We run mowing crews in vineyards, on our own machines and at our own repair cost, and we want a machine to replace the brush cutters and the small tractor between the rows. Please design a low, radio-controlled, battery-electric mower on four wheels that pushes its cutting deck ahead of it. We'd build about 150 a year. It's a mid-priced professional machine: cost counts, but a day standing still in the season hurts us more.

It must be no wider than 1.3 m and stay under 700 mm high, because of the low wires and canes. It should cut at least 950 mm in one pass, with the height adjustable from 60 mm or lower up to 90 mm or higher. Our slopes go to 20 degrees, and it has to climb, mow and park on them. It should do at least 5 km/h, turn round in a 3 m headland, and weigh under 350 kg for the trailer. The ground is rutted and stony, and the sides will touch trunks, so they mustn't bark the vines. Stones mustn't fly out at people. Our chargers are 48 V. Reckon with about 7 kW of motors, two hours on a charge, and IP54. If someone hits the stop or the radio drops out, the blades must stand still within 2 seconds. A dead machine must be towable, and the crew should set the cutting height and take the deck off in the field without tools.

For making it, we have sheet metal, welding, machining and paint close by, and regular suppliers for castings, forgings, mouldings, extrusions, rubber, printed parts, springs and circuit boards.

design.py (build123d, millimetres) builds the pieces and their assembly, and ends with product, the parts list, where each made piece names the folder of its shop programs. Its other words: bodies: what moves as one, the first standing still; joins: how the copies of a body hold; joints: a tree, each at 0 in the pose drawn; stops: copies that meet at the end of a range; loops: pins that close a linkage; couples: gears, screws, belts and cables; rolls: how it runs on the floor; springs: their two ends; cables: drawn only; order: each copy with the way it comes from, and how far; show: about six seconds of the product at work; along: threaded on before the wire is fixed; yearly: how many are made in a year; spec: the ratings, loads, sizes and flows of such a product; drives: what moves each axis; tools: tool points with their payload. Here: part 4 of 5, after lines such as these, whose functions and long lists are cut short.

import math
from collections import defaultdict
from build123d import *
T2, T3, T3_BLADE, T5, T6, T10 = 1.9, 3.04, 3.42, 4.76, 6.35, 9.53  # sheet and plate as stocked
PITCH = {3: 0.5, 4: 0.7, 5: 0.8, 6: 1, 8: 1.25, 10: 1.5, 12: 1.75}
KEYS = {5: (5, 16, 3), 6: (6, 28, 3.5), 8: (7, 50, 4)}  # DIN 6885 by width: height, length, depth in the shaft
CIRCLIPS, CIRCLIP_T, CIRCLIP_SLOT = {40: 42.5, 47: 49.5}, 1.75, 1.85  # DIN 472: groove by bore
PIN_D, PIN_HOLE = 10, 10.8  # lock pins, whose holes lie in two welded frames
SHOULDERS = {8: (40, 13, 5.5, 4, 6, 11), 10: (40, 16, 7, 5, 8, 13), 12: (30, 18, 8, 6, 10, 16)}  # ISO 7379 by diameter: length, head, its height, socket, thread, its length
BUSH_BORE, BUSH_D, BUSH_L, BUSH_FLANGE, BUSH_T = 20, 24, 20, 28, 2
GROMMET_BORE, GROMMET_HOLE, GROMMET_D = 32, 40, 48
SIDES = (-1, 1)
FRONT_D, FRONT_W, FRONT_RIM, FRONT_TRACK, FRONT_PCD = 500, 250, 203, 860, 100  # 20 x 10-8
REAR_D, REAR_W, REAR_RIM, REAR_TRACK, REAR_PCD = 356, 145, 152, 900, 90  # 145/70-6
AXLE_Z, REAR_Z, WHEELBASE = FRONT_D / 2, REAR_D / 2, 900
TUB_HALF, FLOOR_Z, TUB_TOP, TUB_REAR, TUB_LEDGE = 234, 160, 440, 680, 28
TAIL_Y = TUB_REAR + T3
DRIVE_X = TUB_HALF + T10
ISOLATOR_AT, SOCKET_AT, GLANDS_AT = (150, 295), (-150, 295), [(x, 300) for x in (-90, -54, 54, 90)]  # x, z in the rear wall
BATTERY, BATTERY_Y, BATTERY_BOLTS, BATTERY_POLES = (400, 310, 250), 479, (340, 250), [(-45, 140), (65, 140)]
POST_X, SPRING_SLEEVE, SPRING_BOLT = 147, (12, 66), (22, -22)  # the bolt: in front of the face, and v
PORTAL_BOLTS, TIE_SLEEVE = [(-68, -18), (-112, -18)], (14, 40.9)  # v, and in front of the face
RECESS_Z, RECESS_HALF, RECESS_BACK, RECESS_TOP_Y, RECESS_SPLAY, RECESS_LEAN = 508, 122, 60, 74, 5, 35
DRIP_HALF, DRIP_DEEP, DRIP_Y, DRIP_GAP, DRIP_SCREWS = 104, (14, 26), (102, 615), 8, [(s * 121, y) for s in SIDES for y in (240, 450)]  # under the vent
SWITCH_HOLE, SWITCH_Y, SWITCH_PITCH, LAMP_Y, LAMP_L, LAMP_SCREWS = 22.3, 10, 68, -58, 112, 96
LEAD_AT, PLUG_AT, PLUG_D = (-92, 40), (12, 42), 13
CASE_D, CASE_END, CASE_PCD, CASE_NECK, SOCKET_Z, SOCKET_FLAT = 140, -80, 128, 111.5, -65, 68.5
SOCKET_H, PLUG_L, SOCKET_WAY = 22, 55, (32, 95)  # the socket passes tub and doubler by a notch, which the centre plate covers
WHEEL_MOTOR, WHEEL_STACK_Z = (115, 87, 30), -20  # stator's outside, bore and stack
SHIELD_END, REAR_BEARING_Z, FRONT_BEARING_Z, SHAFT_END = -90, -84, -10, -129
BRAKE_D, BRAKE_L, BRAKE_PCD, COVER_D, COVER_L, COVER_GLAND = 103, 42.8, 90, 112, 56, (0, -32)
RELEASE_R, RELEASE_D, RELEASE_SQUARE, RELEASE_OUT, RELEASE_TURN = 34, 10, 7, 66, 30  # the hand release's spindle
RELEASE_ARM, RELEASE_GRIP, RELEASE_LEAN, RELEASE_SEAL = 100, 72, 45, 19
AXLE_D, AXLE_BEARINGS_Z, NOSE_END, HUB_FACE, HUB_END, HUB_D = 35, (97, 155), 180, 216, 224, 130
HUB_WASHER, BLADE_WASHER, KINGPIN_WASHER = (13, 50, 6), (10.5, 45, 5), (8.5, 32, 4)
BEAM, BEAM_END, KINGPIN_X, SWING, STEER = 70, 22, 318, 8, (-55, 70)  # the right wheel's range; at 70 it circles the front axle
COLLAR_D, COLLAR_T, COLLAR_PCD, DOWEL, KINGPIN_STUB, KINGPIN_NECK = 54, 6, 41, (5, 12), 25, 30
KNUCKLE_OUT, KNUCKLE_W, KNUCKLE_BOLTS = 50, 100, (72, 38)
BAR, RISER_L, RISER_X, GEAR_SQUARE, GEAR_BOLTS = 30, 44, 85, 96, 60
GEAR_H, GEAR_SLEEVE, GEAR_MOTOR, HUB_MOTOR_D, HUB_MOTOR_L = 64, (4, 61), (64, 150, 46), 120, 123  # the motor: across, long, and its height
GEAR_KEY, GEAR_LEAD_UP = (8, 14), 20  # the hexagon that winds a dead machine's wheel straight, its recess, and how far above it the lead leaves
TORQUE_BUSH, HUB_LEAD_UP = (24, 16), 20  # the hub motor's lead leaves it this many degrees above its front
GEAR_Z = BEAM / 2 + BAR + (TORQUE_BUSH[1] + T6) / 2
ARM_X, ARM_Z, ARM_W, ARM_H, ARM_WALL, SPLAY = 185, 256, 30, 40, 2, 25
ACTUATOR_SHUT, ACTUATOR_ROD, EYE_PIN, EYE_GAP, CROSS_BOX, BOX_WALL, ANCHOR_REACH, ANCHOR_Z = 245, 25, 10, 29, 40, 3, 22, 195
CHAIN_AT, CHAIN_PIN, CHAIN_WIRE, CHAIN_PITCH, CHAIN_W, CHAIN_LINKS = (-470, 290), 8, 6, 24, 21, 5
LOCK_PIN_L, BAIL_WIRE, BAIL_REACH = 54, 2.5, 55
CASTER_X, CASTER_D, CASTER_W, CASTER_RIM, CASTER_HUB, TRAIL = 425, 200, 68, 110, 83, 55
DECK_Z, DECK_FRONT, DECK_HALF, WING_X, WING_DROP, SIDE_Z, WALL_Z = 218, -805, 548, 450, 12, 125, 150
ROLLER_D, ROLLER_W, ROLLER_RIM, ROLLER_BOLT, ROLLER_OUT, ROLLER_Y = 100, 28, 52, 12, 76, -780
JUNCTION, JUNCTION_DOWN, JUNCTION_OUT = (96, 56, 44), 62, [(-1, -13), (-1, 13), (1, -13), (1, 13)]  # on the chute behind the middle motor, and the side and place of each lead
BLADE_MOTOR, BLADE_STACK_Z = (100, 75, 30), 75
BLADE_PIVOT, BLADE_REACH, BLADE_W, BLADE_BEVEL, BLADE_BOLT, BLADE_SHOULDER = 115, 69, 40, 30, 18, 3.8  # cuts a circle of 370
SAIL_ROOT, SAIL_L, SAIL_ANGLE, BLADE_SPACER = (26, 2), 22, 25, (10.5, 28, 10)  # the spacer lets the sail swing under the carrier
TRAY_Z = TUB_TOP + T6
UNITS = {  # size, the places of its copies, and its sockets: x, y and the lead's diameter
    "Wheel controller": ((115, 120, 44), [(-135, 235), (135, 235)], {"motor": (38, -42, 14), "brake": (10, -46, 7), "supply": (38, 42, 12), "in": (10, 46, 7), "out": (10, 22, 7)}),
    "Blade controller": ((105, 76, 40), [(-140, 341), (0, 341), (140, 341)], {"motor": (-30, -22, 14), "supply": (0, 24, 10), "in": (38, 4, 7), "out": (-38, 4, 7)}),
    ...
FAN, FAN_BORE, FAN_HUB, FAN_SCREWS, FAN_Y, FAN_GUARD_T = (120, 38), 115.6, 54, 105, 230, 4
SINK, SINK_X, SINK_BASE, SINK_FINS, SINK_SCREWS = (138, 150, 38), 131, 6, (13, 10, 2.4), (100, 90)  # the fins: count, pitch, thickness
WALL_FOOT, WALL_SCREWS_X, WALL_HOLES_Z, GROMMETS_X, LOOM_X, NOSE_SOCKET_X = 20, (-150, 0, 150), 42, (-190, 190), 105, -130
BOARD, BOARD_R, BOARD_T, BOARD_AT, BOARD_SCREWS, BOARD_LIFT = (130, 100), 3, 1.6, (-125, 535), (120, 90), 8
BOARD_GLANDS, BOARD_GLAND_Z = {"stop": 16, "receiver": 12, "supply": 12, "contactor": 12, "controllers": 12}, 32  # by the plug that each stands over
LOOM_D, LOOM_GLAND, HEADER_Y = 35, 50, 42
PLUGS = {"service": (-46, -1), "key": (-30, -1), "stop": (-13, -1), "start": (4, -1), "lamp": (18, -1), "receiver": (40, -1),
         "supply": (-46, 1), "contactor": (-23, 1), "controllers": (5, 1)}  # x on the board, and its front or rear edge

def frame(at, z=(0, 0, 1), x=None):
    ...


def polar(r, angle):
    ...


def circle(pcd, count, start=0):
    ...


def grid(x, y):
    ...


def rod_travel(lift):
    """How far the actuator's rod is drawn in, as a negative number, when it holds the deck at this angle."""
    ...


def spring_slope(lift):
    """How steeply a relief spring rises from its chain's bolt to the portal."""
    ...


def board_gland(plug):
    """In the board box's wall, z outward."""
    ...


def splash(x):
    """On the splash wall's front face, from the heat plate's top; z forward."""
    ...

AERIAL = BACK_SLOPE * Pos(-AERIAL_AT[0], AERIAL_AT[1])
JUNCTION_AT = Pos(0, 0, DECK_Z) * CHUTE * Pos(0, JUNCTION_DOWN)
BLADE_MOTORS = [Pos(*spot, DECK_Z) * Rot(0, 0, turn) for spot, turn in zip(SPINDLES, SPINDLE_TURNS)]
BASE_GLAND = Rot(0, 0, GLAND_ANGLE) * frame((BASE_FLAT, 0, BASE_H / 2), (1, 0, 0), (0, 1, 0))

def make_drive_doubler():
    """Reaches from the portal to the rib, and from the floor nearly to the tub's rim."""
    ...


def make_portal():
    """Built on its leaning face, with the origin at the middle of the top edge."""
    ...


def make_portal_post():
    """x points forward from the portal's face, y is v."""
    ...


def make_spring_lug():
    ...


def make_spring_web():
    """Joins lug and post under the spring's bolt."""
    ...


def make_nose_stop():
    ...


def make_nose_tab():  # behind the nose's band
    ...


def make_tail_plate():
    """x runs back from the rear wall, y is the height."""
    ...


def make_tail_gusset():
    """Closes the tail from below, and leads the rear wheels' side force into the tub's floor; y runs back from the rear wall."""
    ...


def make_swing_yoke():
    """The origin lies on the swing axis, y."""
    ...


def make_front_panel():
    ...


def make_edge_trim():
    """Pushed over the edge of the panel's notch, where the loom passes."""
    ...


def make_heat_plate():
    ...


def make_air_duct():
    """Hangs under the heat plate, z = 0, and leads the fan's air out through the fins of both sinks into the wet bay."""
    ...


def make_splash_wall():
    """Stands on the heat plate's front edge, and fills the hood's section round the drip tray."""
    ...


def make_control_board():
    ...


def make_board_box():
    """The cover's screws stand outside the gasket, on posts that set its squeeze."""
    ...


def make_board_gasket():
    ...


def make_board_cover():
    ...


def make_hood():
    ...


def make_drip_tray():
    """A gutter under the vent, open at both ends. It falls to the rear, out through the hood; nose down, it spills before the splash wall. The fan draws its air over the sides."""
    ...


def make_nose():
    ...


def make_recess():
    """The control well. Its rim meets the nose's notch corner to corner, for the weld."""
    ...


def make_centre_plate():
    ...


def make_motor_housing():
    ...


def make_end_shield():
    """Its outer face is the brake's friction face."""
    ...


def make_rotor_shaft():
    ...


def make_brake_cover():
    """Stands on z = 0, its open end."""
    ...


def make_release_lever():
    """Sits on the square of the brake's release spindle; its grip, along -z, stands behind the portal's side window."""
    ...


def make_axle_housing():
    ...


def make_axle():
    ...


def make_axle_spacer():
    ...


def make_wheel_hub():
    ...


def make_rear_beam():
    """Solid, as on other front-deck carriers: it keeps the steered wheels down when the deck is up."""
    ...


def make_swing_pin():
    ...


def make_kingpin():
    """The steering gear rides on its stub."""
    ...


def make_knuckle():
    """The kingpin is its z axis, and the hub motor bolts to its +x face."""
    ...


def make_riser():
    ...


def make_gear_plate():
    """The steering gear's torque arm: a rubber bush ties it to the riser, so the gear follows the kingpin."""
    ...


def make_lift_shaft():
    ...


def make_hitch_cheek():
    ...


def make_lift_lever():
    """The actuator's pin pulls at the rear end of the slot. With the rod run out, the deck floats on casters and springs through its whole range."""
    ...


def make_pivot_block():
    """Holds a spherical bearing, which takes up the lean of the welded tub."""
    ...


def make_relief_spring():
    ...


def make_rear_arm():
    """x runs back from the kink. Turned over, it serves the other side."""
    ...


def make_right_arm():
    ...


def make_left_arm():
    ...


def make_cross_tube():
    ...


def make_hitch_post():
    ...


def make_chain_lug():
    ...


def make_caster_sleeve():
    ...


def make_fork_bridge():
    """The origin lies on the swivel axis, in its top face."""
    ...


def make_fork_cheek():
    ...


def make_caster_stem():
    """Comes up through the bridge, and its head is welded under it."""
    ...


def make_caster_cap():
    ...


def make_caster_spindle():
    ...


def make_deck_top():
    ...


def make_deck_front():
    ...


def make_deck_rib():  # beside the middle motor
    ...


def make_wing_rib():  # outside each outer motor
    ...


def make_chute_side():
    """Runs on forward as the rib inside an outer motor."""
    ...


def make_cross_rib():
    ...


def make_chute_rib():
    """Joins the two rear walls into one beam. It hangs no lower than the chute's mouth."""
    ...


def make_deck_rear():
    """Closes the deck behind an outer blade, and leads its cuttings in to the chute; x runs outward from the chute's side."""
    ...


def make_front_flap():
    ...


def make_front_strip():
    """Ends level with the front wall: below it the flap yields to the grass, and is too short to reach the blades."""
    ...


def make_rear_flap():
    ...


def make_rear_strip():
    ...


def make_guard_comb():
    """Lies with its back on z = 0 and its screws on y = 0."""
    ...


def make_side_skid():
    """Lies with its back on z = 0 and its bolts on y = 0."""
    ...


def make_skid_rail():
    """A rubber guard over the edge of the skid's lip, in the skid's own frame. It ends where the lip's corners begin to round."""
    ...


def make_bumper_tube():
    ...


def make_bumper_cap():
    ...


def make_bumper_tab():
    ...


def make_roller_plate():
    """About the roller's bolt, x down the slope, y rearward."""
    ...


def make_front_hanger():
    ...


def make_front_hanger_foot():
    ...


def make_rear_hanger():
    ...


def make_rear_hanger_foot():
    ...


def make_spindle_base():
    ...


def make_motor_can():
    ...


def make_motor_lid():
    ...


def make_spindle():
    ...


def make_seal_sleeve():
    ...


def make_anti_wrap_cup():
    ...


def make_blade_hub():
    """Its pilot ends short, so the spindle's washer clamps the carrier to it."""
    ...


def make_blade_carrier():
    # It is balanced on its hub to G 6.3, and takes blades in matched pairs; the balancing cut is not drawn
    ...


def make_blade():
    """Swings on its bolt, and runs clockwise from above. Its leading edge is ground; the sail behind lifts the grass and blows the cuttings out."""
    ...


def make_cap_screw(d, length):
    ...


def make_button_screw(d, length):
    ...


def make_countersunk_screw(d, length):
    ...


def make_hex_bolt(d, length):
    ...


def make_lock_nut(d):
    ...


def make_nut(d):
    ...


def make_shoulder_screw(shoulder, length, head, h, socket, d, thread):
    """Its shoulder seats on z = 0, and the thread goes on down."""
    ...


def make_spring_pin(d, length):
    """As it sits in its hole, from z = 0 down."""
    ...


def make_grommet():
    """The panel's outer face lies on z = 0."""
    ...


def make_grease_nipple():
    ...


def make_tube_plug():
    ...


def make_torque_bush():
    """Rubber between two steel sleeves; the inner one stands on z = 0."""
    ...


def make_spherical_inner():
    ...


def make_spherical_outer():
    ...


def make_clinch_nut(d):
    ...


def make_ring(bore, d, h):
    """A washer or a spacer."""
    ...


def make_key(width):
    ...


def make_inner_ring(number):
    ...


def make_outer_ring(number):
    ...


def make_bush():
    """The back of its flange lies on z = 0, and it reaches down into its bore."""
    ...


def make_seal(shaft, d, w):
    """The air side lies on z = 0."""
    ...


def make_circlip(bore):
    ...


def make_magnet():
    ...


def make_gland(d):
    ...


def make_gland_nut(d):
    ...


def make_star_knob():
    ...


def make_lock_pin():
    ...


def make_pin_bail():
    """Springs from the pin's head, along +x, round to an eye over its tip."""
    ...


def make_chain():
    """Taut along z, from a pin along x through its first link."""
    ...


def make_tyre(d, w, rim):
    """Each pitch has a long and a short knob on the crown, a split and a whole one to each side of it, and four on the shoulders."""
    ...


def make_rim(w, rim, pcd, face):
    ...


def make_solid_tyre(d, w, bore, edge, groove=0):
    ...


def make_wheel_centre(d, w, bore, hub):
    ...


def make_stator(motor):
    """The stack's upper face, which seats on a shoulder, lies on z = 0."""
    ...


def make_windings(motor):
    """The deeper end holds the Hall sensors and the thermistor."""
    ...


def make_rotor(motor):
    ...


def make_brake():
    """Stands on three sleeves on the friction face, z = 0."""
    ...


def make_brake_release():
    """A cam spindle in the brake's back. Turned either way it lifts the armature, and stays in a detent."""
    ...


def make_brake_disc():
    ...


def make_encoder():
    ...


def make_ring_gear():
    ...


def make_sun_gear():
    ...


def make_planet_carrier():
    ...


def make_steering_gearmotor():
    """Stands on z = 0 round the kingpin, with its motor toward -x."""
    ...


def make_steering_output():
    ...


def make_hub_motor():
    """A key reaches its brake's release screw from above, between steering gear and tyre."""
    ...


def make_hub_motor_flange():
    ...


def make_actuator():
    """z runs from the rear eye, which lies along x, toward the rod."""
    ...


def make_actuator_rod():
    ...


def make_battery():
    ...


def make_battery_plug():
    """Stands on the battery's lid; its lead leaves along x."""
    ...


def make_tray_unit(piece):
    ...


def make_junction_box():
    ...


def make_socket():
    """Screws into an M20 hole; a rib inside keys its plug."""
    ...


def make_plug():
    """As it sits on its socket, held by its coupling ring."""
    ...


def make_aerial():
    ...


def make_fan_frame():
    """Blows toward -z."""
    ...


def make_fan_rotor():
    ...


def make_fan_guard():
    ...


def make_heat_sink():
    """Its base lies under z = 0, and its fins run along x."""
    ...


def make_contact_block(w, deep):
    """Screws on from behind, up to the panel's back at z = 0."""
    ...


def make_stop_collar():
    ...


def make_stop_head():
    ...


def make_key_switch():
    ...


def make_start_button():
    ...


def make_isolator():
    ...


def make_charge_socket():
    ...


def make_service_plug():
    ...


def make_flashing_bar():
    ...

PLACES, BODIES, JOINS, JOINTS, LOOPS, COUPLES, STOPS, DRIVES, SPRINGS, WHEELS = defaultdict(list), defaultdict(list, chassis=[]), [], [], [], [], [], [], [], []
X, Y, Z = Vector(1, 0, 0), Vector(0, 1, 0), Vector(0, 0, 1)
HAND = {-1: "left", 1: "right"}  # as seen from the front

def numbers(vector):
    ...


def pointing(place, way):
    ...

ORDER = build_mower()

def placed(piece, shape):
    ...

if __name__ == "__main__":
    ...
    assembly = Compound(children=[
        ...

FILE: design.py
        *placed("Tail plate", make_tail_plate()),  # Tail plate
        *placed("Tail gusset", make_tail_gusset()),  # Tail gusset
        *placed("Swing yoke", make_swing_yoke()),  # Swing yoke
        *placed("Drive doubler", make_drive_doubler()),  # Drive doubler
        *placed("Portal", make_portal()),  # Portal
        *placed("Portal post", make_portal_post()),  # Portal post
        *placed("Spring lug", make_spring_lug()),  # Spring lug
        *placed("Spring web", make_spring_web()),  # Spring web
        *placed("Nose tab", make_nose_tab()),  # Nose tab
        *placed("Nose stop", make_nose_stop()),  # Nose stop
        *placed("Tie sleeve", make_ring(8.4, *TIE_SLEEVE)),  # Tie sleeve
        *placed("Bolt M8x60", make_hex_bolt(8, 60)),  # Bolt M8x60
        *placed("Tube plug", make_tube_plug()),  # Tube plug
        *placed("Clinch nut M5", make_clinch_nut(5)),  # Clinch nut M5
        *placed("Clinch nut M6", make_clinch_nut(6)),  # Clinch nut M6
        *placed("Lift shaft", make_lift_shaft()),  # Lift shaft
        *placed("Lift lever", make_lift_lever()),  # Lift lever
        *placed("Hitch cheek", make_hitch_cheek()),  # Hitch cheek
        *placed("Pivot block", make_pivot_block()),  # Pivot block
        *placed("Spherical outer", make_spherical_outer()),  # Spherical outer
        *placed("Spherical inner", make_spherical_inner()),  # Spherical inner
        *placed("Bush", make_bush()),  # Bush
        *placed("Cap screw M6x16", make_cap_screw(6, 16)),  # Cap screw M6x16
        *placed("Actuator", make_actuator()),  # Actuator
        *placed("Actuator rod", make_actuator_rod()),  # Actuator rod
        *placed("Actuator pin", make_shoulder_screw(EYE_PIN, *SHOULDERS[EYE_PIN])),  # Actuator pin
        *placed("Lock nut M8", make_lock_nut(8)),  # Lock nut M8
        *placed("Isolator", make_isolator()),  # Isolator
        *placed("Isolator block", make_contact_block(52, 40)),  # Isolator block
        *placed("Charge socket", make_charge_socket()),  # Charge socket
        *placed("Socket block", make_contact_block(40, 40)),  # Socket block
        *placed("Gland M20", make_gland(20)),  # Gland M20
        *placed("Gland nut M20", make_gland_nut(20)),  # Gland nut M20
        *placed("Battery", make_battery()),  # Battery
        *placed("Battery plug", make_battery_plug()),  # Battery plug
        *placed("Bolt M8x16", make_hex_bolt(8, 16)),  # Bolt M8x16
        *placed("Heat plate", make_heat_plate()),  # Heat plate
        *placed("Heat sink", make_heat_sink()),  # Heat sink
        *placed("Cap screw M4x12", make_cap_screw(4, 12)),  # Cap screw M4x12
        *placed("Air duct", make_air_duct()),  # Air duct
        *placed("Cap screw M4x8", make_cap_screw(4, 8)),  # Cap screw M4x8
        *placed("Fan frame", make_fan_frame()),  # Fan frame
        *placed("Fan rotor", make_fan_rotor()),  # Fan rotor
        *placed("Fan guard", make_fan_guard()),  # Fan guard
        *placed("Cap screw M4x50", make_cap_screw(4, 50)),  # Cap screw M4x50
        *placed("Receiver", make_tray_unit("Receiver")),  # Receiver
        *placed("Tilt sensor", make_tray_unit("Tilt sensor")),  # Tilt sensor
        *placed("Cap screw M4x10", make_cap_screw(4, 10)),  # Cap screw M4x10
        *placed("Actuator driver", make_tray_unit("Actuator driver")),  # Actuator driver
        *placed("Blade controller", make_tray_unit("Blade controller")),  # Blade controller
        *placed("Wheel controller", make_tray_unit("Wheel controller")),  # Wheel controller
        *placed("Fuse block", make_tray_unit("Fuse block")),  # Fuse block
        *placed("Converter", make_tray_unit("Converter")),  # Converter
        *placed("Contactor", make_tray_unit("Contactor")),  # Contactor
        *placed("Main fuse", make_tray_unit("Main fuse")),  # Main fuse
        *placed("Board box", make_board_box()),  # Board box
        *placed("Control board", make_control_board()),  # Control board
        *placed("Cap screw M3x16", make_cap_screw(3, 16)),  # Cap screw M3x16
        *placed("Board gasket", make_board_gasket()),  # Board gasket
        *placed("Board cover", make_board_cover()),  # Board cover
        *placed("Cap screw M4x60", make_cap_screw(4, 60)),  # Cap screw M4x60
        *placed("Splash wall", make_splash_wall()),  # Splash wall
        *placed("Grommet 40", make_grommet()),  # Grommet 40
        *placed("Gland M50", make_gland(LOOM_GLAND)),  # Gland M50
        *placed("Gland nut M50", make_gland_nut(LOOM_GLAND)),  # Gland nut M50
        *placed("Nose socket", make_socket()),  # Nose socket
        *placed("Nose plug", make_plug()),  # Nose plug
        *placed("Centre plate", make_centre_plate()),  # Centre plate
        *placed("Seal 17x30", make_seal(17, 30, 7)),  # Seal 17x30
        *placed("Seal 10x19", make_seal(RELEASE_D, RELEASE_SEAL, 4)),  # Seal 10x19
        *placed("Rotor shaft", make_rotor_shaft()),  # Rotor shaft
        *placed("Wheel rotor", make_rotor(WHEEL_MOTOR)),  # Wheel rotor
        *placed("Bearing 6203 outer", make_outer_ring(6203)),  # Bearing 6203 outer
        *placed("Bearing 6203 inner", make_inner_ring(6203)),  # Bearing 6203 inner
        *placed("Magnet", make_magnet()),  # Magnet
        *placed("Motor housing", make_motor_housing()),  # Motor housing
        *placed("Wheel stator", make_stator(WHEEL_MOTOR)),  # Wheel stator
        *placed("Wheel windings", make_windings(WHEEL_MOTOR)),  # Wheel windings
        *placed("Motor socket", make_socket()),  # Motor socket
        *placed("Motor plug", make_plug()),  # Motor plug
        *placed("Cap screw M5x30", make_cap_screw(5, 30)),  # Cap screw M5x30
        *placed("End shield", make_end_shield()),  # End shield
        *placed("Circlip 40", make_circlip(40)),  # Circlip 40
        *placed("Key 5x16", make_key(5)),  # Key 5x16
        *placed("Brake", make_brake()),  # Brake
        *placed("Brake disc", make_brake_disc()),  # Brake disc
        *placed("Brake release", make_brake_release()),  # Brake release
        *placed("Cap screw M5x50", make_cap_screw(5, 50)),  # Cap screw M5x50
        *placed("Brake cover", make_brake_cover()),  # Brake cover
        *placed("Encoder", make_encoder()),  # Encoder
        *placed("Cap screw M3x10", make_cap_screw(3, 10)),  # Cap screw M3x10
        *placed("Gland M12", make_gland(12)),  # Gland M12
        *placed("Gland nut M12", make_gland_nut(12)),  # Gland nut M12
        *placed("Cap screw M5x25", make_cap_screw(5, 25)),  # Cap screw M5x25
        *placed("Sun gear", make_sun_gear()),  # Sun gear
        *placed("Ring gear", make_ring_gear()),  # Ring gear
        *placed("Axle housing", make_axle_housing()),  # Axle housing
        *placed("Axle", make_axle()),  # Axle
        *placed("Bearing 6007 outer", make_outer_ring(6007)),  # Bearing 6007 outer
        *placed("Bearing 6007 inner", make_inner_ring(6007)),  # Bearing 6007 inner
        *placed("Planet carrier", make_planet_carrier()),  # Planet carrier
        *placed("Axle spacer", make_axle_spacer()),  # Axle spacer
        *placed("Seal 45x62", make_seal(45, 62, 8)),  # Seal 45x62
        *placed("Cap screw M6x100", make_cap_screw(6, 100)),  # Cap screw M6x100
        *placed("Wheel hub", make_wheel_hub()),  # Wheel hub
        *placed("Hub washer", make_ring(*HUB_WASHER)),  # Hub washer
        *placed("Bolt M12x25", make_hex_bolt(12, 25)),  # Bolt M12x25
        *placed("Bolt M8x25", make_hex_bolt(8, 25)),  # Bolt M8x25
        *placed("Release lever", make_release_lever()),  # Release lever
        *placed("Front tyre", make_tyre(FRONT_D, FRONT_W, FRONT_RIM)),  # Front tyre
        *placed("Front rim", make_rim(FRONT_W, FRONT_RIM, FRONT_PCD, DRIVE_X + HUB_FACE - FRONT_TRACK / 2)),  # Front rim
        *placed("Bolt M12x16", make_hex_bolt(12, 16)),  # Bolt M12x16
        *placed("Rear beam", make_rear_beam()),  # Rear beam
        *placed("Riser", make_riser()),  # Riser
        *placed("Gear plate", make_gear_plate()),  # Gear plate
        *placed("Torque bush", make_torque_bush()),  # Torque bush
        *placed("Bolt M10x30", make_hex_bolt(10, 30)),  # Bolt M10x30
        *placed("Knuckle", make_knuckle()),  # Knuckle
        *placed("Hub motor", make_hub_motor()),  # Hub motor
        *placed("Hub motor flange", make_hub_motor_flange()),  # Hub motor flange
        *placed("Cap screw M8x20", make_cap_screw(8, 20)),  # Cap screw M8x20
        *placed("Kingpin", make_kingpin()),  # Kingpin
        *placed("Cap screw M6x12", make_cap_screw(6, 12)),  # Cap screw M6x12
        *placed("Spring pin", make_spring_pin(*DOWEL)),  # Spring pin
        *placed("Key 8x50", make_key(8)),  # Key 8x50
        *placed("Key 6x28", make_key(6)),  # Key 6x28
        *placed("Steering gearmotor", make_steering_gearmotor()),  # Steering gearmotor
        *placed("Steering output", make_steering_output()),  # Steering output
        *placed("Kingpin washer", make_ring(*KINGPIN_WASHER)),  # Kingpin washer
        *placed("Cap screw M6x70", make_cap_screw(6, 70)),  # Cap screw M6x70
        *placed("Rear tyre", make_tyre(REAR_D, REAR_W, REAR_RIM)),  # Rear tyre
        *placed("Rear rim", make_rim(REAR_W, REAR_RIM, REAR_PCD, KINGPIN_X + KNUCKLE_OUT + HUB_MOTOR_L - REAR_TRACK / 2)),  # Rear rim
        *placed("Swing pin", make_swing_pin()),  # Swing pin
        *placed("Deck top", make_deck_top()),  # Deck top
        *placed("Deck front", make_deck_front()),  # Deck front
        *placed("Deck rib", make_deck_rib()),  # Deck rib
        *placed("Chute side", make_chute_side()),  # Chute side
        *placed("Cross rib", make_cross_rib()),  # Cross rib
        *placed("Chute rib", make_chute_rib()),  # Chute rib
        *placed("Wing rib", make_wing_rib()),  # Wing rib
        *placed("Deck rear", make_deck_rear()),  # Deck rear
        *placed("Front flap", make_front_flap()),  # Front flap
        *placed("Front strip", make_front_strip()),  # Front strip
        *placed("Button screw M6x20", make_button_screw(6, 20)),  # Button screw M6x20
        *placed("Lock nut M6", make_lock_nut(6)),  # Lock nut M6
        *placed("Guard comb", make_guard_comb()),  # Guard comb
        *placed("Button screw M6x25", make_button_screw(6, 25)),  # Button screw M6x25
        *placed("Rear flap", make_rear_flap()),  # Rear flap
        *placed("Rear strip", make_rear_strip()),  # Rear strip
        *placed("Bumper tube", make_bumper_tube()),  # Bumper tube
        *placed("Bumper tab", make_bumper_tab()),  # Bumper tab
        *placed("Bumper cap", make_bumper_cap()),  # Bumper cap
        *placed("Roller plate", make_roller_plate()),  # Roller plate
        *placed("Button screw M8x20", make_button_screw(8, 20)),  # Button screw M8x20
        *placed("Roller tyre", make_solid_tyre(ROLLER_D, ROLLER_W, ROLLER_RIM, 9, groove=2)),  # Roller tyre
        *placed("Roller centre", make_wheel_centre(ROLLER_RIM, ROLLER_W - 2, ROLLER_BOLT, SHOULDERS[ROLLER_BOLT][0] - 0.2)),  # Roller centre
        *placed("Roller bolt", make_shoulder_screw(ROLLER_BOLT, *SHOULDERS[ROLLER_BOLT])),  # Roller bolt
        *placed("Nut M10", make_nut(10)),  # Nut M10
        *placed("Side skid", make_side_skid()),  # Side skid
        *placed("Skid rail", make_skid_rail()),  # Skid rail
        *placed("Rear hanger foot", make_rear_hanger_foot()),  # Rear hanger foot
        *placed("Rear hanger", make_rear_hanger()),  # Rear hanger
        *placed("Bolt M10x20", make_hex_bolt(10, 20)),  # Bolt M10x20
        *placed("Bolt M10x25", make_hex_bolt(10, 25)),  # Bolt M10x25
        *placed("Bolt M8x20", make_hex_bolt(8, 20)),  # Bolt M8x20
        *placed("Lock nut M10", make_lock_nut(10)),  # Lock nut M10
        *placed("Front hanger foot", make_front_hanger_foot()),  # Front hanger foot
        *placed("Front hanger", make_front_hanger()),  # Front hanger
        *placed("Spindle base", make_spindle_base()),  # Spindle base
        *placed("Spindle", make_spindle()),  # Spindle
        *placed("Blade rotor", make_rotor(BLADE_MOTOR)),  # Blade rotor
        *placed("Bearing 6202 outer", make_outer_ring(6202)),  # Bearing 6202 outer
        *placed("Bearing 6202 inner", make_inner_ring(6202)),  # Bearing 6202 inner
        *placed("Bearing 6204 outer", make_outer_ring(6204)),  # Bearing 6204 outer
        *placed("Bearing 6204 inner", make_inner_ring(6204)),  # Bearing 6204 inner
        *placed("Circlip 47", make_circlip(47)),  # Circlip 47
        *placed("Seal sleeve", make_seal_sleeve()),  # Seal sleeve
        *placed("Seal 30x47", make_seal(30, 47, 7)),  # Seal 30x47
        *placed("Motor can", make_motor_can()),  # Motor can
        *placed("Blade stator", make_stator(BLADE_MOTOR)),  # Blade stator
        *placed("Blade windings", make_windings(BLADE_MOTOR)),  # Blade windings
        *placed("Motor lid", make_motor_lid()),  # Motor lid
        *placed("Cap screw M5x40", make_cap_screw(5, 40)),  # Cap screw M5x40
        *placed("Gland M16", make_gland(16)),  # Gland M16
        *placed("Gland nut M16", make_gland_nut(16)),  # Gland nut M16
        *placed("Anti wrap cup", make_anti_wrap_cup()),  # Anti wrap cup
        *placed("Blade hub", make_blade_hub()),  # Blade hub
        *placed("Blade carrier", make_blade_carrier()),  # Blade carrier
        *placed("Blade spacer", make_ring(*BLADE_SPACER)),  # Blade spacer
        *placed("Blade", make_blade()),  # Blade
        *placed("Blade bolt", make_shoulder_screw(BLADE_BOLT, BLADE_SHOULDER, 28, 5, 8, 10, 30)),  # Blade bolt
        *placed("Blade washer", make_ring(*BLADE_WASHER)),  # Blade washer
        *placed("Junction box", make_junction_box()),  # Junction box
        *placed("Cap screw M4x16", make_cap_screw(4, 16)),  # Cap screw M4x16
        *placed("Lock nut M4", make_lock_nut(4)),  # Lock nut M4
        *placed("Cross tube", make_cross_tube()),  # Cross tube
        *placed("Rear arm", make_rear_arm()),  # Rear arm
        *placed("Hitch post", make_hitch_post()),  # Hitch post
        *placed("Chain lug", make_chain_lug()),  # Chain lug
        *placed("Left arm", make_left_arm()),  # Left arm
        *placed("Caster sleeve", make_caster_sleeve()),  # Caster sleeve
        *placed("Grease nipple", make_grease_nipple()),  # Grease nipple
        *placed("Fork bridge", make_fork_bridge()),  # Fork bridge
        *placed("Caster stem", make_caster_stem()),  # Caster stem
        *placed("Fork cheek", make_fork_cheek()),  # Fork cheek
        *placed("Caster tyre", make_solid_tyre(CASTER_D, CASTER_W, CASTER_RIM, 22)),  # Caster tyre
        *placed("Caster rim", make_wheel_centre(CASTER_RIM, CASTER_W, BUSH_BORE, CASTER_HUB)),  # Caster rim
        *placed("Caster spindle", make_caster_spindle()),  # Caster spindle
        *placed("Bolt M12x110", make_hex_bolt(12, 110)),  # Bolt M12x110
        *placed("Lock nut M12", make_lock_nut(12)),  # Lock nut M12
        *placed("Caster cap", make_caster_cap()),  # Caster cap
        *placed("Countersunk screw M8x20", make_countersunk_screw(8, 20)),  # Countersunk screw M8x20
        *placed("Right arm", make_right_arm()),  # Right arm
        *placed("Lock pin", make_lock_pin()),  # Lock pin
        *placed("Pin bail", make_pin_bail()),  # Pin bail
        *placed("Chain", make_chain()),  # Chain
        *placed("Relief spring", make_relief_spring()),  # Relief spring
        *placed("Spring sleeve", make_ring(8.4, *SPRING_SLEEVE)),  # Spring sleeve
        *placed("Bolt M8x90", make_hex_bolt(8, 90)),  # Bolt M8x90
        *placed("Chain pin", make_shoulder_screw(CHAIN_PIN, *SHOULDERS[CHAIN_PIN])),  # Chain pin
        *placed("Front panel", make_front_panel()),  # Front panel
        *placed("Edge trim", make_edge_trim()),  # Edge trim
        *placed("Button screw M5x8", make_button_screw(5, 8)),  # Button screw M5x8
        *placed("Star knob", make_star_knob()),  # Star knob
        *placed("Hood", make_hood()),  # Hood
        *placed("Drip tray", make_drip_tray()),  # Drip tray
        *placed("Tray spacer", make_ring(5.3, 10, DRIP_GAP)),  # Tray spacer
        *placed("Button screw M5x16", make_button_screw(5, 16)),  # Button screw M5x16
        *placed("Aerial", make_aerial()),  # Aerial
        *placed("Nose", make_nose()),  # Nose
        *placed("Recess", make_recess()),  # Recess
        *placed("Key switch", make_key_switch()),  # Key switch
        *placed("Key switch block", make_contact_block(30, 36)),  # Key switch block
        *placed("Stop collar", make_stop_collar()),  # Stop collar
        *placed("Stop head", make_stop_head()),  # Stop head
        *placed("Stop block", make_contact_block(36, 44)),  # Stop block
        *placed("Start button", make_start_button()),  # Start button
        *placed("Start block", make_contact_block(30, 36)),  # Start block
        *placed("Flashing bar", make_flashing_bar()),  # Flashing bar
        *placed("Service plug", make_service_plug()),  # Service plug
    ])


# ---- What the pieces are
ORANGE, GREY, DARK, ZINC = "#d9822b paint", "#68707e paint", "#555c68 paint", "zinc steel"
S235, C45, AL, AL_SHEET = "mild steel S235", "steel C45", "aluminium 6061-T6", "aluminium 5052-H32"
MADE = {
    (S235, ORANGE): "Tub, Drive rib, Bulkhead, Rear wall, Portal, Portal post, Spring lug, Spring web, Nose tab, Nose stop, Cross box, Anchor lug, Tail plate, Tail gusset, "
                    "Swing yoke, Rear beam, Knuckle, Riser, Gear plate, Hitch cheek, Lift lever, Cross tube, Hitch post, Chain lug, Caster sleeve, Fork bridge, Fork cheek, "
                    "Side skid, Bumper tube, Bumper cap, Bumper tab, Roller plate, Rear hanger, Rear hanger foot",
    ("structural steel S355", ORANGE): "Drive doubler, Lift shaft, Rear arm, Right arm, Left arm, Caster stem",
    (S235, DARK): "Deck top, Deck front, Deck rear, Deck rib, Wing rib, Chute side, Cross rib, Chute rib",
    (S235, ZINC): "Guard comb, Front hanger, Front hanger foot, Front strip, Rear strip, Caster cap, Caster spindle, Pivot block, Axle spacer, Blade hub, Blade carrier, Release lever",
    (C45, ZINC): "Swing pin, Kingpin, Wheel hub",
    (C45, "bright steel"): "Rotor shaft, Spindle, Seal sleeve",
    ("alloy steel 42CrMo4", "bright steel"): "Axle",
    ("cast iron", "cast iron"): "End shield",
    ("wear steel 450 HB", "blackened steel"): "Blade",
    ("spring steel", ZINC): "Relief spring",
    (AL, "aluminium"): "Centre plate, Motor housing, Brake cover, Axle housing, Spindle base, Anti wrap cup, Heat plate",
    (AL, "black anodised aluminium"): "Motor lid",
    ("aluminium 6063-T6", "black anodised aluminium"): "Motor can",
    (AL_SHEET, GREY): "Hood, Nose, Recess, Drip tray, Front panel",
    (AL_SHEET, "aluminium"): "Splash wall, Air duct",
    ("rubber", "black rubber"): "Front flap, Rear flap, Board gasket",
    ("PA12", "black plastic"): "Board box, Board cover",
    ("FR4", "green"): "Control board",
}
STANDARDS = {"Cap screw": "ISO4762", "Button screw": "ISO7380", "Countersunk screw": "ISO10642", "Bolt": "ISO4017", "Nut": "ISO4032", "Lock nut": "ISO10511", "Clinch nut": "CLINCH"}


def threads(d, low, high, places=((0, 0),), male=False, pitch=None):
    return {"threads": [{"male": male, "d": d, "pitch": pitch or PITCH[d], "from": [x, y, low], "to": [x, y, high]} for x, y in places]}


def sold(name, *parts):
    """A bought unit and its parts: (piece, material, finish, grams), and more words if it has any."""
    return {piece: {"bought": name, "material": material, "finish": finish, "grams": grams, **(more[0] if more else {})} for piece, material, finish, grams, *more in parts}


STEEL, PLASTIC, RUBBER = ("steel", ZINC), ("PA6", "black plastic"), ("rubber", "black rubber")
NECK, BEHIND, FLEXIBLE = threads(22, 0, -13, male=True, pitch=1.5), threads(22, 0, -14, pitch=1.5), {"flexible": True}
PIECES = {piece: {"folder": piece.lower().replace(" ", "_"), "material": material, "finish": finish} for (material, finish), pieces in MADE.items() for piece in pieces.split(", ")}
PIECES |= {piece: {"bought": piece.replace(kind, standard), "finish": ZINC} for piece in PLACES for kind, standard in STANDARDS.items() if piece.startswith(kind + " M")}
PIECES |= {f"Bearing {number} {ring}": {"bought": f"BEARING {number}"} for number in (6202, 6203, 6204) for ring in ("inner", "outer")}
PIECES |= {"Magnet": {"bought": "MAGNET 6x3"}}
for entry in (
    sold("sealed ball bearing 6007-2RS, 35 x 62 x 14", ("Bearing 6007 inner", "steel", "bright steel", 45), ("Bearing 6007 outer", "steel", "bright steel", 110)),
    sold("flanged bush 20 x 24 x 20, sintered bronze", ("Bush", "sintered bronze", "bronze", 21)),
    *[sold(f"bore circlip DIN 472 {d} x {CIRCLIP_T}", (f"Circlip {d}", "spring steel", "blackened steel", 6, FLEXIBLE)) for d in CIRCLIPS],
    *[sold(f"rotary shaft seal {d} x {out} x {w}, nbr", (f"Seal {d}x{out}", *RUBBER, grams)) for d, out, w, grams in ((10, 19, 4, 2), (17, 30, 7, 7), (30, 47, 7, 15), (45, 62, 8, 24))],
    *[sold(f"parallel key DIN6885 A {w} x {h} x {length}", (f"Key {w}x{length}", C45, "bright steel", round(0.0073 * w * h * length))) for w, (h, length, _) in KEYS.items()],
    *[sold("shaft end washer {} x {} x {}".format(*size), (piece, *STEEL, grams)) for piece, size, grams in (("Hub washer", HUB_WASHER, 86), ("Blade washer", BLADE_WASHER, 59), ("Kingpin washer", KINGPIN_WASHER, 23))],
    sold("spacer sleeve 10.5 x 28 x 10", ("Blade spacer", *STEEL, 42)),
    sold("spacer sleeve 8.4 x 14 x 41", ("Tie sleeve", *STEEL, 32)),
    sold("spacer sleeve 8.4 x 12 x 66", ("Spring sleeve", *STEEL, 30)),
    sold("spacer sleeve 5.3 x 10 x 8", ("Tray spacer", "aluminium", "aluminium", 1.2)),
    sold("spherical plain bearing GE17, 17 x 30 x 14, sealed, PTFE-lined", ("Spherical outer", "steel", "bright steel", 21), ("Spherical inner", "steel", "bright steel", 21)),
    sold("rubber-metal bush 10 x 24 x 16", ("Torque bush", "steel", "blackened steel", 22)),
    sold("straight lubricating nipple M6 x 1 with cone head", ("Grease nipple", *STEEL, 3.1, threads(6, 0, -5.5, male=True))),
    sold("ribbed plug for square tube 40 x 3", ("Tube plug", "LDPE", "black plastic", 8)),
    sold("self-adhesive edge trim for 2 mm sheet, cut to length", ("Edge trim", *RUBBER, 7, FLEXIBLE)),
    sold("push-on rubber edge guard 14 x 9 for 3 mm sheet, cut to length", ("Skid rail", *RUBBER, 40, FLEXIBLE)),
    sold(f"rubber grommet for a {GROMMET_HOLE} mm hole, {GROMMET_HOLE} x {GROMMET_BORE}, 2 mm panel", ("Grommet 40", *RUBBER, 6.7, FLEXIBLE)),
    sold("mower blade bolt, shoulder 18 x 3.8, M10, 10.9", ("Blade bolt", *STEEL, 38, threads(10, 0, -30, male=True))),
    *[sold(f"shoulder screw {d} x {SHOULDERS[d][0]}, M{SHOULDERS[d][4]}, ISO 7379, 12.9, zinc flake", (piece, *STEEL, grams, threads(SHOULDERS[d][4], 0, -SHOULDERS[d][5], male=True)))
      for piece, d, grams in (("Chain pin", CHAIN_PIN, 23), ("Actuator pin", EYE_PIN, 39), ("Roller bolt", ROLLER_BOLT, 49))],
    sold(f"slotted spring pin ISO 8752 {DOWEL[0]} x {DOWEL[1]}, heavy duty, 17.54 kN", ("Spring pin", "spring steel", "blackened steel", 1.1)),
    sold("star knob 20, M5x10 stud", ("Star knob", *PLASTIC, 6, threads(5, 0, -10, male=True))),
    sold(f"wire lock pin {PIN_D} x {LOCK_PIN_L} with spring clip", ("Lock pin", *STEEL, 50), ("Pin bail", "spring steel", ZINC, 7, FLEXIBLE)),
    sold("link chain DIN5685-A 6 x 24, 5 links, 225 kg, zinc-plated", ("Chain", *STEEL, 85)),
    *[sold(f"cable gland M{d} x 1.5 for {grip} mm, nylon, IP68", (f"Gland M{d}", *PLASTIC, grams, threads(d, 0, -8, male=True, pitch=1.5)))
      for d, grip, grams in ((12, "3.5 to 7", 6), (16, "5 to 10", 8), (20, "10 to 14", 10), (LOOM_GLAND, "30 to 38", 50))],
    *[sold(f"gland lock nut M{d} x 1.5, nylon", (f"Gland nut M{d}", *PLASTIC, d / 10, threads(d, 0, 4.5, pitch=1.5))) for d in (12, 16, 20, LOOM_GLAND)],
    *[sold(f"keyed socket M20 x 1.5 with plug, {poles}, IP67", (f"{use} socket", "brass", "nickel", 45, {"threads": [*threads(20, 0, -8, male=True, pitch=1.5)["threads"], *threads(24, SOCKET_H, 8, male=True, pitch=1.5)["threads"]]}),
           (f"{use} plug", *PLASTIC, 40, threads(24, 9, SOCKET_H, pitch=1.5))) for use, poles in (("Motor", "3 poles of 60 A and 7 for sensors"), ("Nose", "14 poles of 5 A"))],
    sold("wheel with tubeless knobbly tyre 20 x 10-8, 4 on 100", ("Front tyre", *RUBBER, 7000), ("Front rim", "steel", "black paint", 3700)),
    sold("wheel with tubeless knobbly tyre 145/70-6, 4 on 90", ("Rear tyre", *RUBBER, 2300), ("Rear rim", "steel", "black paint", 1700)),
    sold("caster wheel 200 x 68, flat-free, with roller bearing, 20 bore", ("Caster tyre", *RUBBER, 1100), ("Caster rim", "aluminium", "aluminium", 550)),
    sold("rubber guide wheel 100 x 28, 12 bore", ("Roller tyre", *RUBBER, 160), ("Roller centre", "PA6", "grey plastic", 35)),
    *[sold(f"frameless brushless motor {rating}, 48 V, Hall sensors and thermistor", (f"{use} stator", "laminated silicon steel", "steel", grams[0]), (f"{use} windings", "copper", "copper", grams[1]),
           (f"{use} rotor", "steel with neodymium magnets", "nickel", grams[2]))
      for use, rating, grams in (("Wheel", "115 x 30, 4.8 N m, 8 peak, 2600 rpm, 32 A", (800, 560, 900)), ("Blade", "100 x 30, 4 N m, 10 peak, 3200 rpm, 32 A", (600, 450, 680)))],
    sold("two-stage planetary reducer kit 40 to 1, 200 N m, 320 peak, greased, with 30 mm hexagon bore", ("Ring gear", "steel", "blackened steel", 2600), ("Sun gear", "steel", "bright steel", 75), ("Planet carrier", "steel", "bright steel", 1900)),
    sold("spring-applied brake 8 N m, 48 V 25 W, bore 14, with latching hand release and its switch", ("Brake", "steel", "blackened steel", 1500), ("Brake disc", "steel", "steel", 200),
         ("Brake release", *STEEL, 32, threads(5, RELEASE_OUT + T3 - 0.3, RELEASE_OUT - 8))),
    sold("on-axis magnetic encoder 28 mm, 12 bit, 5 V", ("Encoder", *PLASTIC, 12, threads(3, 0, 8, circle(20, 2)))),
    sold("hollow-shaft worm gear motor 24 V 11 A, 100 N m, 10 rpm, 250 to 1, with slip clutch at 150 N m, driver, angle sensor on the output, and 8 mm hexagon for hand winding in the motor's end, IP67",
         ("Steering gearmotor", "aluminium", "black paint", 4400), ("Steering output", "steel", "bright steel", 400)),
    sold("geared hub motor 48 V 400 W, 40 N m, 80 peak, with driver and spring-applied brake of 80 N m with release screw and its switch, IP67",
         ("Hub motor", "aluminium", "black paint", 4200, threads(8, 0, 16, grid(*KNUCKLE_BOLTS))),
         ("Hub motor flange", *STEEL, 1500, threads(12, HUB_MOTOR_L - 14, HUB_MOTOR_L, circle(REAR_PCD, 4, 45)))),
    sold("self-locking linear actuator 24 V 12 A, 6000 N, 11 mm/s, stroke 100, with end switches and potentiometer, IP67", ("Actuator", "aluminium", "black paint", 3000), ("Actuator rod", "stainless steel", "bright steel", 500)),
    sold("LiFePO4 battery 48 V 105 Ah with BMS, thermistors and fuse, IP67",
         ("Battery", "steel", "black paint", 46000, {"threads": threads(8, 0, 16, grid(*BATTERY_BOLTS))["threads"] + threads(16, BATTERY[2] + 12, BATTERY[2], BATTERY_POLES, True, 1.5)["threads"]})),
    sold("keyed touch-proof battery plug 250 A, angled, IP67", ("Battery plug", *PLASTIC, 60, threads(16, 0, 13, pitch=1.5))),
    sold("radio receiver 2.4 GHz, 12 V, CAN, with stop contact and aerial socket, IP67", ("Receiver", *PLASTIC, 90)),
    sold("puck aerial 2.4 GHz, M12 stud, with coaxial lead, IP67", ("Aerial", *PLASTIC, 45, threads(12, 0, -10, male=True, pitch=1.5))),
    sold("two-axis tilt sensor 12 V, CAN, IP67", ("Tilt sensor", *PLASTIC, 45)),
    sold("DC motor driver 24 V 15 A, CAN, IP67", ("Actuator driver", "aluminium", "black anodised aluminium", 250)),
    sold("brushless motor controller 48 V 80 A, CAN, logic fed from 12 V and from its bus, two enable inputs with braking stop, IP67", ("Blade controller", "aluminium", "black anodised aluminium", 480)),
    sold("brushless motor controller 48 V 120 A, CAN, 12 V logic supply, two enable inputs with braking stop, encoder input, brake output with its own feed, IP67",
         ("Wheel controller", "aluminium", "black anodised aluminium", 850)),
    sold("sealed fuse block and minus bar 58 V 250 A, 8 ways, IP67", ("Fuse block", *PLASTIC, 400)),
    sold("DC converter 48 to 24 V, 40 A, with four fused outputs, IP67", ("Converter", "aluminium", "aluminium", 520)),
    sold("sealed contactor 48 V 250 A, 48 V coil, with 22 ohm pre-charge resistor on a lead of its own, IP67", ("Contactor", *PLASTIC, 430)),
    sold("sealed fuse holder 58 V, ways of 200, 50 and 5 A, IP67", ("Main fuse", *PLASTIC, 130)),
    sold("axial fan 120 x 120 x 38, 24 V 7 W, 185 m3/h, IP68", ("Fan frame", *PLASTIC, 180), ("Fan rotor", *PLASTIC, 124)),
    sold("moulded finger guard for a 120 mm fan", ("Fan guard", *PLASTIC, 30)),
    sold("extruded heat sink 150 x 38, 138 long", ("Heat sink", "aluminium", "black anodised aluminium", 890,
         {"threads": [{"male": False, "d": 4, "pitch": PITCH[4], "from": [0, s * SINK[1] / 2, -SINK[2] / 2], "to": [0, s * (SINK[1] / 2 - 8), -SINK[2] / 2]} for s in SIDES]})),
    sold("sealed junction box IP67 with plug", ("Junction box", *PLASTIC, 180)),
    sold("battery isolator switch 48 V 250 A, with booted studs, IP67", ("Isolator", "PA6", "red plastic", 60, NECK), ("Isolator block", *PLASTIC, 200, BEHIND)),
    sold("charge socket 58 V 40 A with cap and an NC interlock contact, sealed back, IP67", ("Charge socket", *PLASTIC, 50, NECK), ("Socket block", *PLASTIC, 60, BEHIND)),
    sold("emergency stop button 22 mm, twist release, 2 NC, sealed back, IP67", ("Stop head", "PA6", "red plastic", 12), ("Stop collar", "PA6", "yellow plastic", 16, NECK), ("Stop block", *PLASTIC, 32, BEHIND)),
    sold("key switch 22 mm, 60 V 5 A, sealed back, IP67", ("Key switch", "zinc", "chrome", 45, NECK), ("Key switch block", *PLASTIC, 25, BEHIND)),
    sold("push button 22 mm, 12 V, sealed back, IP67", ("Start button", "PA6", "green plastic", 14, NECK), ("Start block", *PLASTIC, 25, BEHIND)),
    sold("sealed plug, 4 poles, for the wired console", ("Service plug", *PLASTIC, 15)),
    sold("flashing LED bar 12 V 6 W", ("Flashing bar", "PC", "#ff9a1e plastic", 55, threads(4, 0, 10, [(s * LAMP_SCREWS / 2, 0) for s in SIDES]))),
):
    PIECES |= entry


def cable(d, *points, ends=(None, None), finish="black rubber"):
    """Through points (x, y, z), which are on the chassis unless they name a body fourth."""
    spots = [Vector(point[:3]) for point in points]
    runs = [b - a for a, b in zip(spots, spots[1:])]
    ways = [runs[0], *[a / a.dot(a) + b / b.dot(b) for a, b in zip(runs, runs[1:])], runs[-1]]  # as the arc through each point and its neighbours
    ways[0], ways[-1] = (way if end is None else end for way, end in zip((ways[0], ways[-1]), ends))
    return {"d": d, "finish": finish, "through": [[(*point, "chassis")[3], numbers(spot), numbers(way.normalized())] for point, spot, way in zip(points, spots, ways)]}


def plugged(piece, socket, toward, copy=0):
    """Where a lead leaves its angled plug on a unit, level and toward a point, and the way that it leaves."""
    size, spots, sockets = UNITS[piece]
    x, y, d = sockets[socket]
    middle = Vector(spots[copy][0] + x, spots[copy][1] + y, TRAY_Z + size[2] + d / 2 + 3)
    way = Vector(toward[0] - middle.X, toward[1] - middle.Y).normalized()
    return tuple(middle + way * (d + 7) / 2), way


def lead(d, *points, ends=(None, None), finish="black rubber"):
    """A cable whose first or last point may be a socket: (unit, its socket) or (unit, its socket, copy)."""
    points, ends = list(points), list(ends)
    for k, near, sign in ((0, 1, 1), (-1, -2, -1)):
        if isinstance(points[k][0], str):
            points[k], way = plugged(*points[k][:2], points[near], *points[k][2:])
            ends[k] = way * sign
    return cable(d, *points, ends=ends, finish=finish)


def along(place, *heights, body="chassis", aside=(0, 0)):
    """Points on the z axis of a gland, a grommet or a plug."""
    return [(*(place * Pos(*aside, z)).position, body) for z in heights]


def from_board(plug, aside=0):
    return along(Pos(*BOARD_AT, TRAY_Z) * board_gland(plug), -8, 0, 22, aside=(aside, 0))


def to_header(plug, gland, aside):
    """Inside the board's box: a core from the end of a lead's sheath to its plug on the board."""
    (x, s), start = PLUGS[plug], from_board(gland, aside)[0]
    x, y = BOARD_AT[0] + x + aside, BOARD_AT[1] + s * HEADER_Y
    over = (x - 0.2 * (x - start[0]), y + s * (2 if plug == gland else -6), start[2] - 2)
    return cable(2, start, over, (x, y, TRAY_Z + BOARD_LIFT + BOARD_T + 5), ends=(-s * Y, -Z))


def through_wall(x, *aside):
    return along(Pos(0, 0, TRAY_Z) * splash(x), -14, 12, aside=aside)


def from_junction(k):
    s, y = JUNCTION_OUT[k]
    return along(JUNCTION_AT * frame((s * JUNCTION[0] / 2, y, JUNCTION[2] - 14), s * X), 12, 16, body="lift")

def on_deck(motor, outlet, *points):
    """From the junction box over the deck and through a motor's gland; inside, its cores go on up to the windings."""
    gland = BLADE_MOTORS[motor] * BASE_GLAND
    cores = [(*(gland * Pos(*spot)).position, "lift") for spot in ((0, 0, -20), (8, 6, -35), (25, 21, -33))]
    return [cable(14, *from_junction(outlet), *[(x, y, DECK_Z + up, "lift") for x, y, up in points], *along(gland, 28, 12, -20, body="lift")),
            cable(4, *cores, ends=(pointing(gland, -Z), None))]


def to_wheels(s):
    k, side, post, lid, tail = (s + 1) // 2, HAND[s], DRIVE_X + SOCKET_Z, DRIVE_X + SHIELD_END - COVER_L, GLANDS_AT[0][1]
    through = lambda x: [(s * x, 630, 492), (s * x, 645, 429), (s * x, 643, 345), (s * x, TUB_REAR - 8, tail), (s * x, TAIL_Y + 20, tail), (s * x, TAIL_Y + 60, tail)]
    gear = (s * (KINGPIN_X - GEAR_SQUARE / 2 - GEAR_MOTOR[1]), WHEELBASE, REAR_Z + GEAR_Z + GEAR_MOTOR[2] + GEAR_LEAD_UP, "rear axle")
    ahead, up = polar(HUB_MOTOR_D / 2, HUB_LEAD_UP)
    hub = (s * (KINGPIN_X + KNUCKLE_OUT + 6), WHEELBASE - ahead, REAR_Z + up, f"{side} steering")
    supply, motor, brake, steering = {-1: ([(-57, 404, 502), (-79, 361, 517), (-86, 311, 504)], (-115, 178, 501), (-172, 150, 508), [(99, 481, 504), (21, 500, 531), (-63, 544, 524)]),
                                      1: ([(70, 410, 497), (130, 385, 516), (160, 315, 506)], (184, 165, 497), (168, 155, 500), [(163, 487, 500), (115, 545, 515)])}[s]
    return [
        lead(12, ("Fuse block", f"wheel {k}"), *supply, ("Wheel controller", "supply", k), finish="red plastic"),
        lead(14, ("Wheel controller", "motor", k), motor, *through_wall(GROMMETS_X[k], 0, -7), (s * 177, 36, 467), (s * post, 0, 400), (s * post, 0, AXLE_Z + SOCKET_FLAT + PLUG_L), ends=(None, -Z)),
        lead(7, ("Wheel controller", "brake", k), brake, *through_wall(GROMMETS_X[k], -s * 7, 7), (s * 160, 55, 450), (s * 110, 75, 340), (s * 40, 51, 255), (s * 46, 0, 218), (s * (lid - 25), 0, AXLE_Z + COVER_GLAND[1]),
             (s * (lid + COVER_L - BRAKE_L), 0, AXLE_Z + COVER_GLAND[1]), ends=(None, s * X)),
        lead(10, ("Fuse block", f"hub {k}"), (s * 59, 464, 504), (s * 68, 525, 509), (s * 55, 589, 518), *through(54), (s * 60, 798, 264), (s * 116, 828, 192, "rear axle"), (s * 205, 798, 167, "rear axle"),
             (s * 343, 810, 202, f"{side} steering"), hub, ends=(None, Vector(s * 4, 9, -3))),  # its slack lets the wheel go to full lock
        lead(10, ("Converter", f"steering {k}"), *steering, (s * 94, 592, 518), *through(90), (s * 63, 830, 315), (s * 74, 882, 320, "rear axle"), gear, ends=(None, s * X)),
    ]


# Supply rails and their loads
#   48 V 200 A, battery: 50 mm2 from its plugs through the isolator, the main fuse and the contactor to the fuse block, and back from its minus bar.
#     The rated loads add up to 190 A; the board derates the controllers over CAN so that their peaks together stay under 200 A.
#   48 V 40 A, charge socket: 10 mm2 to the fuse holder's 50 A way and to the minus bar; the isolator cuts it off.
#     The charger's plug opens the socket's interlock contact, which lies in the control board's feed: on charge the contactor stays open and the brakes stay on.
#   48 V bus, fuse block: two wheel controllers (60 A fuses, 10 mm2), three blade controllers (50 A, 10 mm2), two hub motors (20 A, 2.5 mm2), the converter (25 A, 4 mm2).
#   24 V 40 A, converter: the actuator driver (12 A) and two steering gear motors (11 A), each on a 15 A fuse and 2.5 mm2, and the fan (2 A fuse, 0.5 mm2).
#   48 V 5 A, the fuse holder's third way and the minus bar: the control board, through that contact and the key switch. It feeds the contactor's coil, its pre-charge resistor and both brakes,
#     and makes 12 V for relays, receiver, tilt sensor, flashing bar and the controllers' logic, 5 V for CAN and 3.3 V for the processor.
#   Each wheel and blade motor has a 14 mm cable of 3 x 6 mm2 with Hall and thermistor cores; its controller holds it to 32 A, with 5 s of peak. The blades' three run in the loom.
#   Each wheel controller switches its brake, and reads its encoder and its hand release's switch (7 mm cable); the actuator's cable brings back its potentiometer.
#   Each hub motor's driver lifts its own brake (10 W) from the bus. The brake falls in at rest, when CAN is silent and when the bus is cut, so all four wheels hold.
#   The control cable (blue) runs from the board through all controllers to the tilt sensor: CAN, 12 V, both stop channels, and the brakes' feed.
#   Stop: the button's two contacts, and the receiver's, open the controllers' two enable inputs. With no software between, the wheels ramp down and the blade controllers
#     short their motors, which stop in about a second. After 1.2 s the board's two relays fall and cut the contactor, the pre-charge and the brakes' feed, whatever the bus does.
#   Start: the first relay charges the bus, and the second closes the contactor; a bus that is up before this shows a welded contact, and the board refuses.
#     A diode in the pre-charge line keeps the bus from feeding the contactor's coil, the brakes or the board backward.
#   Key off: the enable inputs, the contactor and the brakes' feed fall at once; the blade controllers brake on the bus, which their motors hold up.
#   The blades run only while the rod is out and the tilt is under 25 degrees, and the wheels only while all four brake releases are shut.
RED, BLUE, POLE_Y, POLE_Z = "red plastic", "blue plastic", BATTERY_Y + BATTERY_POLES[0][1], FLOOR_Z + T3 + BATTERY[2] + 23
LOOM = along(Pos(0, 0, TRAY_Z) * splash(LOOM_X), -22, 0, 25)
HARNESS, SPLICE = Pos(0, 0, TRAY_Z) * splash(NOSE_SOCKET_X), (-44, 62, 462)
CABLES = [
    cable(14, (BATTERY_POLES[1][0] + 18, POLE_Y, POLE_Z), (126, 635, 423), (144, 655, 382), (ISOLATOR_AT[0] - 13, 657, ISOLATOR_AT[1] + 26), ends=(X, -Z), finish=RED),
    lead(14, (ISOLATOR_AT[0] + 13, 657, ISOLATOR_AT[1] + 26), (167, 656, 430), (154, 618, 488), ("Main fuse", "in"), ends=(Z, None), finish=RED),
    lead(14, ("Main fuse", "out"), (44, 568, 496), ("Contactor", "in"), finish=RED),
    lead(14, ("Contactor", "out"), (-13, 507, 496), ("Fuse block", "plus"), finish=RED),
    lead(14, (BATTERY_POLES[0][0] + 18, POLE_Y, POLE_Z), (16, 613, 451), (42, 580, 472), (45, 540, 480), (35, 510, 492), ("Fuse block", "minus"), ends=(X, None)),
    lead(7, (SOCKET_AT[0] + 10, 655, SOCKET_AT[1] + 20), (-132, 657, 400), (-80, 657, 452), (50, 658, 460), (102, 633, 486), ("Main fuse", "charge"), ends=(Z, None), finish=RED),
    lead(7, (SOCKET_AT[0] - 10, 655, SOCKET_AT[1] + 20), (-155, 653, 420), (-111, 637, 461), (-53, 618, 462), (-38, 590, 466), (-47, 502, 478), (-40, 477, 490), ("Fuse block", "return"), ends=(Z, None)),
    *[lead(10, ("Fuse block", f"blade {k}"), (75 * (k - 1), 382, 494), ("Blade controller", "supply", k), finish=RED) for k in range(3)],
    lead(8, ("Fuse block", "converter"), (66, 457, 485), ("Converter", "in"), finish=RED),
    lead(7, ("Converter", "actuator"), (152, 462, 487), ("Actuator driver", "supply")),
    lead(4, ("Converter", "fan"), (74, 380, 484), (70, 320, 474), (FAN[0] / 2, FAN_Y + 45, TRAY_Z + 20), ends=(None, -X - Y)),
    lead(3.5, (SOCKET_AT[0] + 10, 645, SOCKET_AT[1] + 20), (-120, 646, 391), (-96, 651, 446), (-59, 651, 465), (48, 632, 477), (84, 612, 484), ("Main fuse", "board"), ends=(Z, None), finish=RED),
    cable(3.5, *from_board("supply", 1.8), (-172, 642, 450), (-166, 645, 390), (SOCKET_AT[0] - 10, 645, SOCKET_AT[1] + 20), ends=(None, -Z), finish=RED),
    lead(3.5, *from_board("supply", -1.8), (-191, 647, 484), (-142, 647, 494), (-80, 618, 488), (-32, 583, 510), (-36, 500, 504), ("Fuse block", "return")),
    lead(6, *from_board("contactor"), (-131, 651, 486), (-66, 619, 497), (-43, 591, 507), ("Contactor", "board")),
    lead(6, *from_board("receiver"), (-89, 414, 479), ("Receiver", "board")),
    lead(3, ("Receiver", "aerial"), (-205, 420, 484), (-214, 500, 490), (-211, 593, 493), (-182, 610, 489), *along(AERIAL, -18, -10)),
    lead(7, *from_board("controllers"), (-117, 641, 480), (-1, 629, 503), (89, 606, 522), (141, 585, 506), ("Actuator driver", "in"), finish=BLUE),
    lead(7, ("Actuator driver", "out"), (104, 490, 492), (84, 440, 508), (110, 360, 528), (138, 312, 506), ("Wheel controller", "in", 1), finish=BLUE),
    lead(7, ("Wheel controller", "out", 1), (178, 255, 497), (205, 280, 496), (197, 325, 494), ("Blade controller", "in", 2), finish=BLUE),
    *[lead(7, ("Blade controller", "out", k), (140 * k - 210, 345, 493), ("Blade controller", "in", k - 1), finish=BLUE) for k in (1, 2)],
    lead(7, ("Blade controller", "out", 0), (-190, 328, 493), (-190, 294, 497), (-150, 278, 497), ("Wheel controller", "in", 0), finish=BLUE),
    lead(7, ("Wheel controller", "out", 0), (-147, 272, 502), (-145, 323, 523), (-117, 378, 499), (-98, 393, 474), ("Tilt sensor", "in"), finish=BLUE),
    lead(9, ("Actuator driver", "actuator"), (203, 470, 492), (210, 380, 490), (210, 200, 490), *through_wall(GROMMETS_X[1], 7, 7), (192, 54, 439), (111, 86, 378), (70, 135, 335), (28, 146, 317, "actuator"), ends=(None, -X)),
    lead(14, ("Blade controller", "motor", 0), (-131, 302, 503), (-52, 307, 524), (44, 289, 519), (64, 220, 516), (66, 196, 506), LOOM[0], ends=(None, -Y)),
    lead(14, ("Blade controller", "motor", 1), (20, 312, 498), (80, 288, 500), (100, 230, 500), (102, 188, 506), LOOM[0], ends=(None, -Y)),
    lead(14, ("Blade controller", "motor", 2), (114, 287, 499), (132, 199, 504), LOOM[0], ends=(None, -Y)),
    cable(LOOM_D, *LOOM, (107, 15, 468), (92, -60, 443), (45, -130, 438), (-8, -192, 453), (-36, -244, 422), (-26, -260, 340), *along(JUNCTION_AT, JUNCTION[2] + 16, body="lift"), ends=(-Y, pointing(JUNCTION_AT, -Z)), finish="black plastic"),
    *on_deck(0, 1, (-123, -301, 7), (-156, -380, 9), (-188, -438, 8), (-218, -488, 9), (-236, -526, 14)),
    *on_deck(1, 0, (-119, -327, 8), (-139, -370, 15), (-155, -435, 16), (-128, -471, 14)),
    *on_deck(2, 2, (118, -325, 11), (147, -397, 8), (177, -433, 8), (247, -449, 10), (292, -469, 14)),
    cable(7, from_junction(3)[0], (98, -252, 245, "lift"), (97, -261, 285, "lift"), (99, -300, 295, "lift"), (135, -320, 280, "lift"), ends=(X, X)),  # earths the deck to the push frame, with slack for the lowest cut
    cable(9, (135, -320, 280, "lift"), (ARM_X - ARM_W / 2, -320, 270, "lift"), finish="brass"),
    *to_wheels(-1),
    *to_wheels(1),
    *[to_header(plug, plug if plug in BOARD_GLANDS else "stop", s * 1.8) for plug in PLUGS for s in SIDES],
    # the nose's harness: its socket on the splash wall, a slack loop, and a lead to each switch and to the lamp
    cable(10, *from_board("stop"), (-149, 419, 489), (-201, 380, 498), (-212, 299, 492), (-207, 176, 485), (-159, 160, 481), (-136, 141, 486), *along(HARNESS, -8), ends=(None, -Y)),
    cable(10, *along(HARNESS, PLUG_L), (-126, 14, 458), (-114, 29, 384), (-80, 71, 364), (-52, 94, 409), SPLICE, ends=(-Y, Z - Y)),
    *[cable(5, SPLICE, (k * SWITCH_PITCH * 0.8 - 8, 48, 478), (k * SWITCH_PITCH, SWITCH_Y + 15 + 3 * (k == 0), RECESS_Z - 26), ends=(Z - Y, -Y)) for k in (-1, 0, 1)],
    cable(5, SPLICE, (-45, 15, 470), (-30, -24, 473), (-6, -55, 485), (0, LAMP_Y, RECESS_Z + T2), ends=(Z - Y, Z)),
    # the service lead, coiled in the control well
    cable(7, SPLICE, (-76, 48, 470), (*LEAD_AT, RECESS_Z - 8), (*LEAD_AT, RECESS_Z + 12), (*LEAD_AT, RECESS_Z + 27), (-104, 50, 556), (-124, 46, 548), (-116, 24, 530), (-84, 24, 545), (-66, 54, 558), (-25, 60, 560), (30, 55, 552), (52, 42, 536),
          (30, 32, 526), (-35, 32, 519), (-62, 42, 532), (-32, 54, 550), (22, 52, 543), (20, 52, 529), (-30, 50, 533), (-34, 44, 521), (*PLUG_AT, RECESS_Z + T2 + PLUG_D / 2), ends=(-X, X)),
]


def raised(lift):
    """The deck held by the rod at this angle, with each chain in line with its spring."""
    return {"lift": lift, "actuator rod": round(rod_travel(lift), 2)} | {f"{side} chain": round(spring_slope(lift) - spring_slope(0) + lift, 1) for side in HAND.values()}
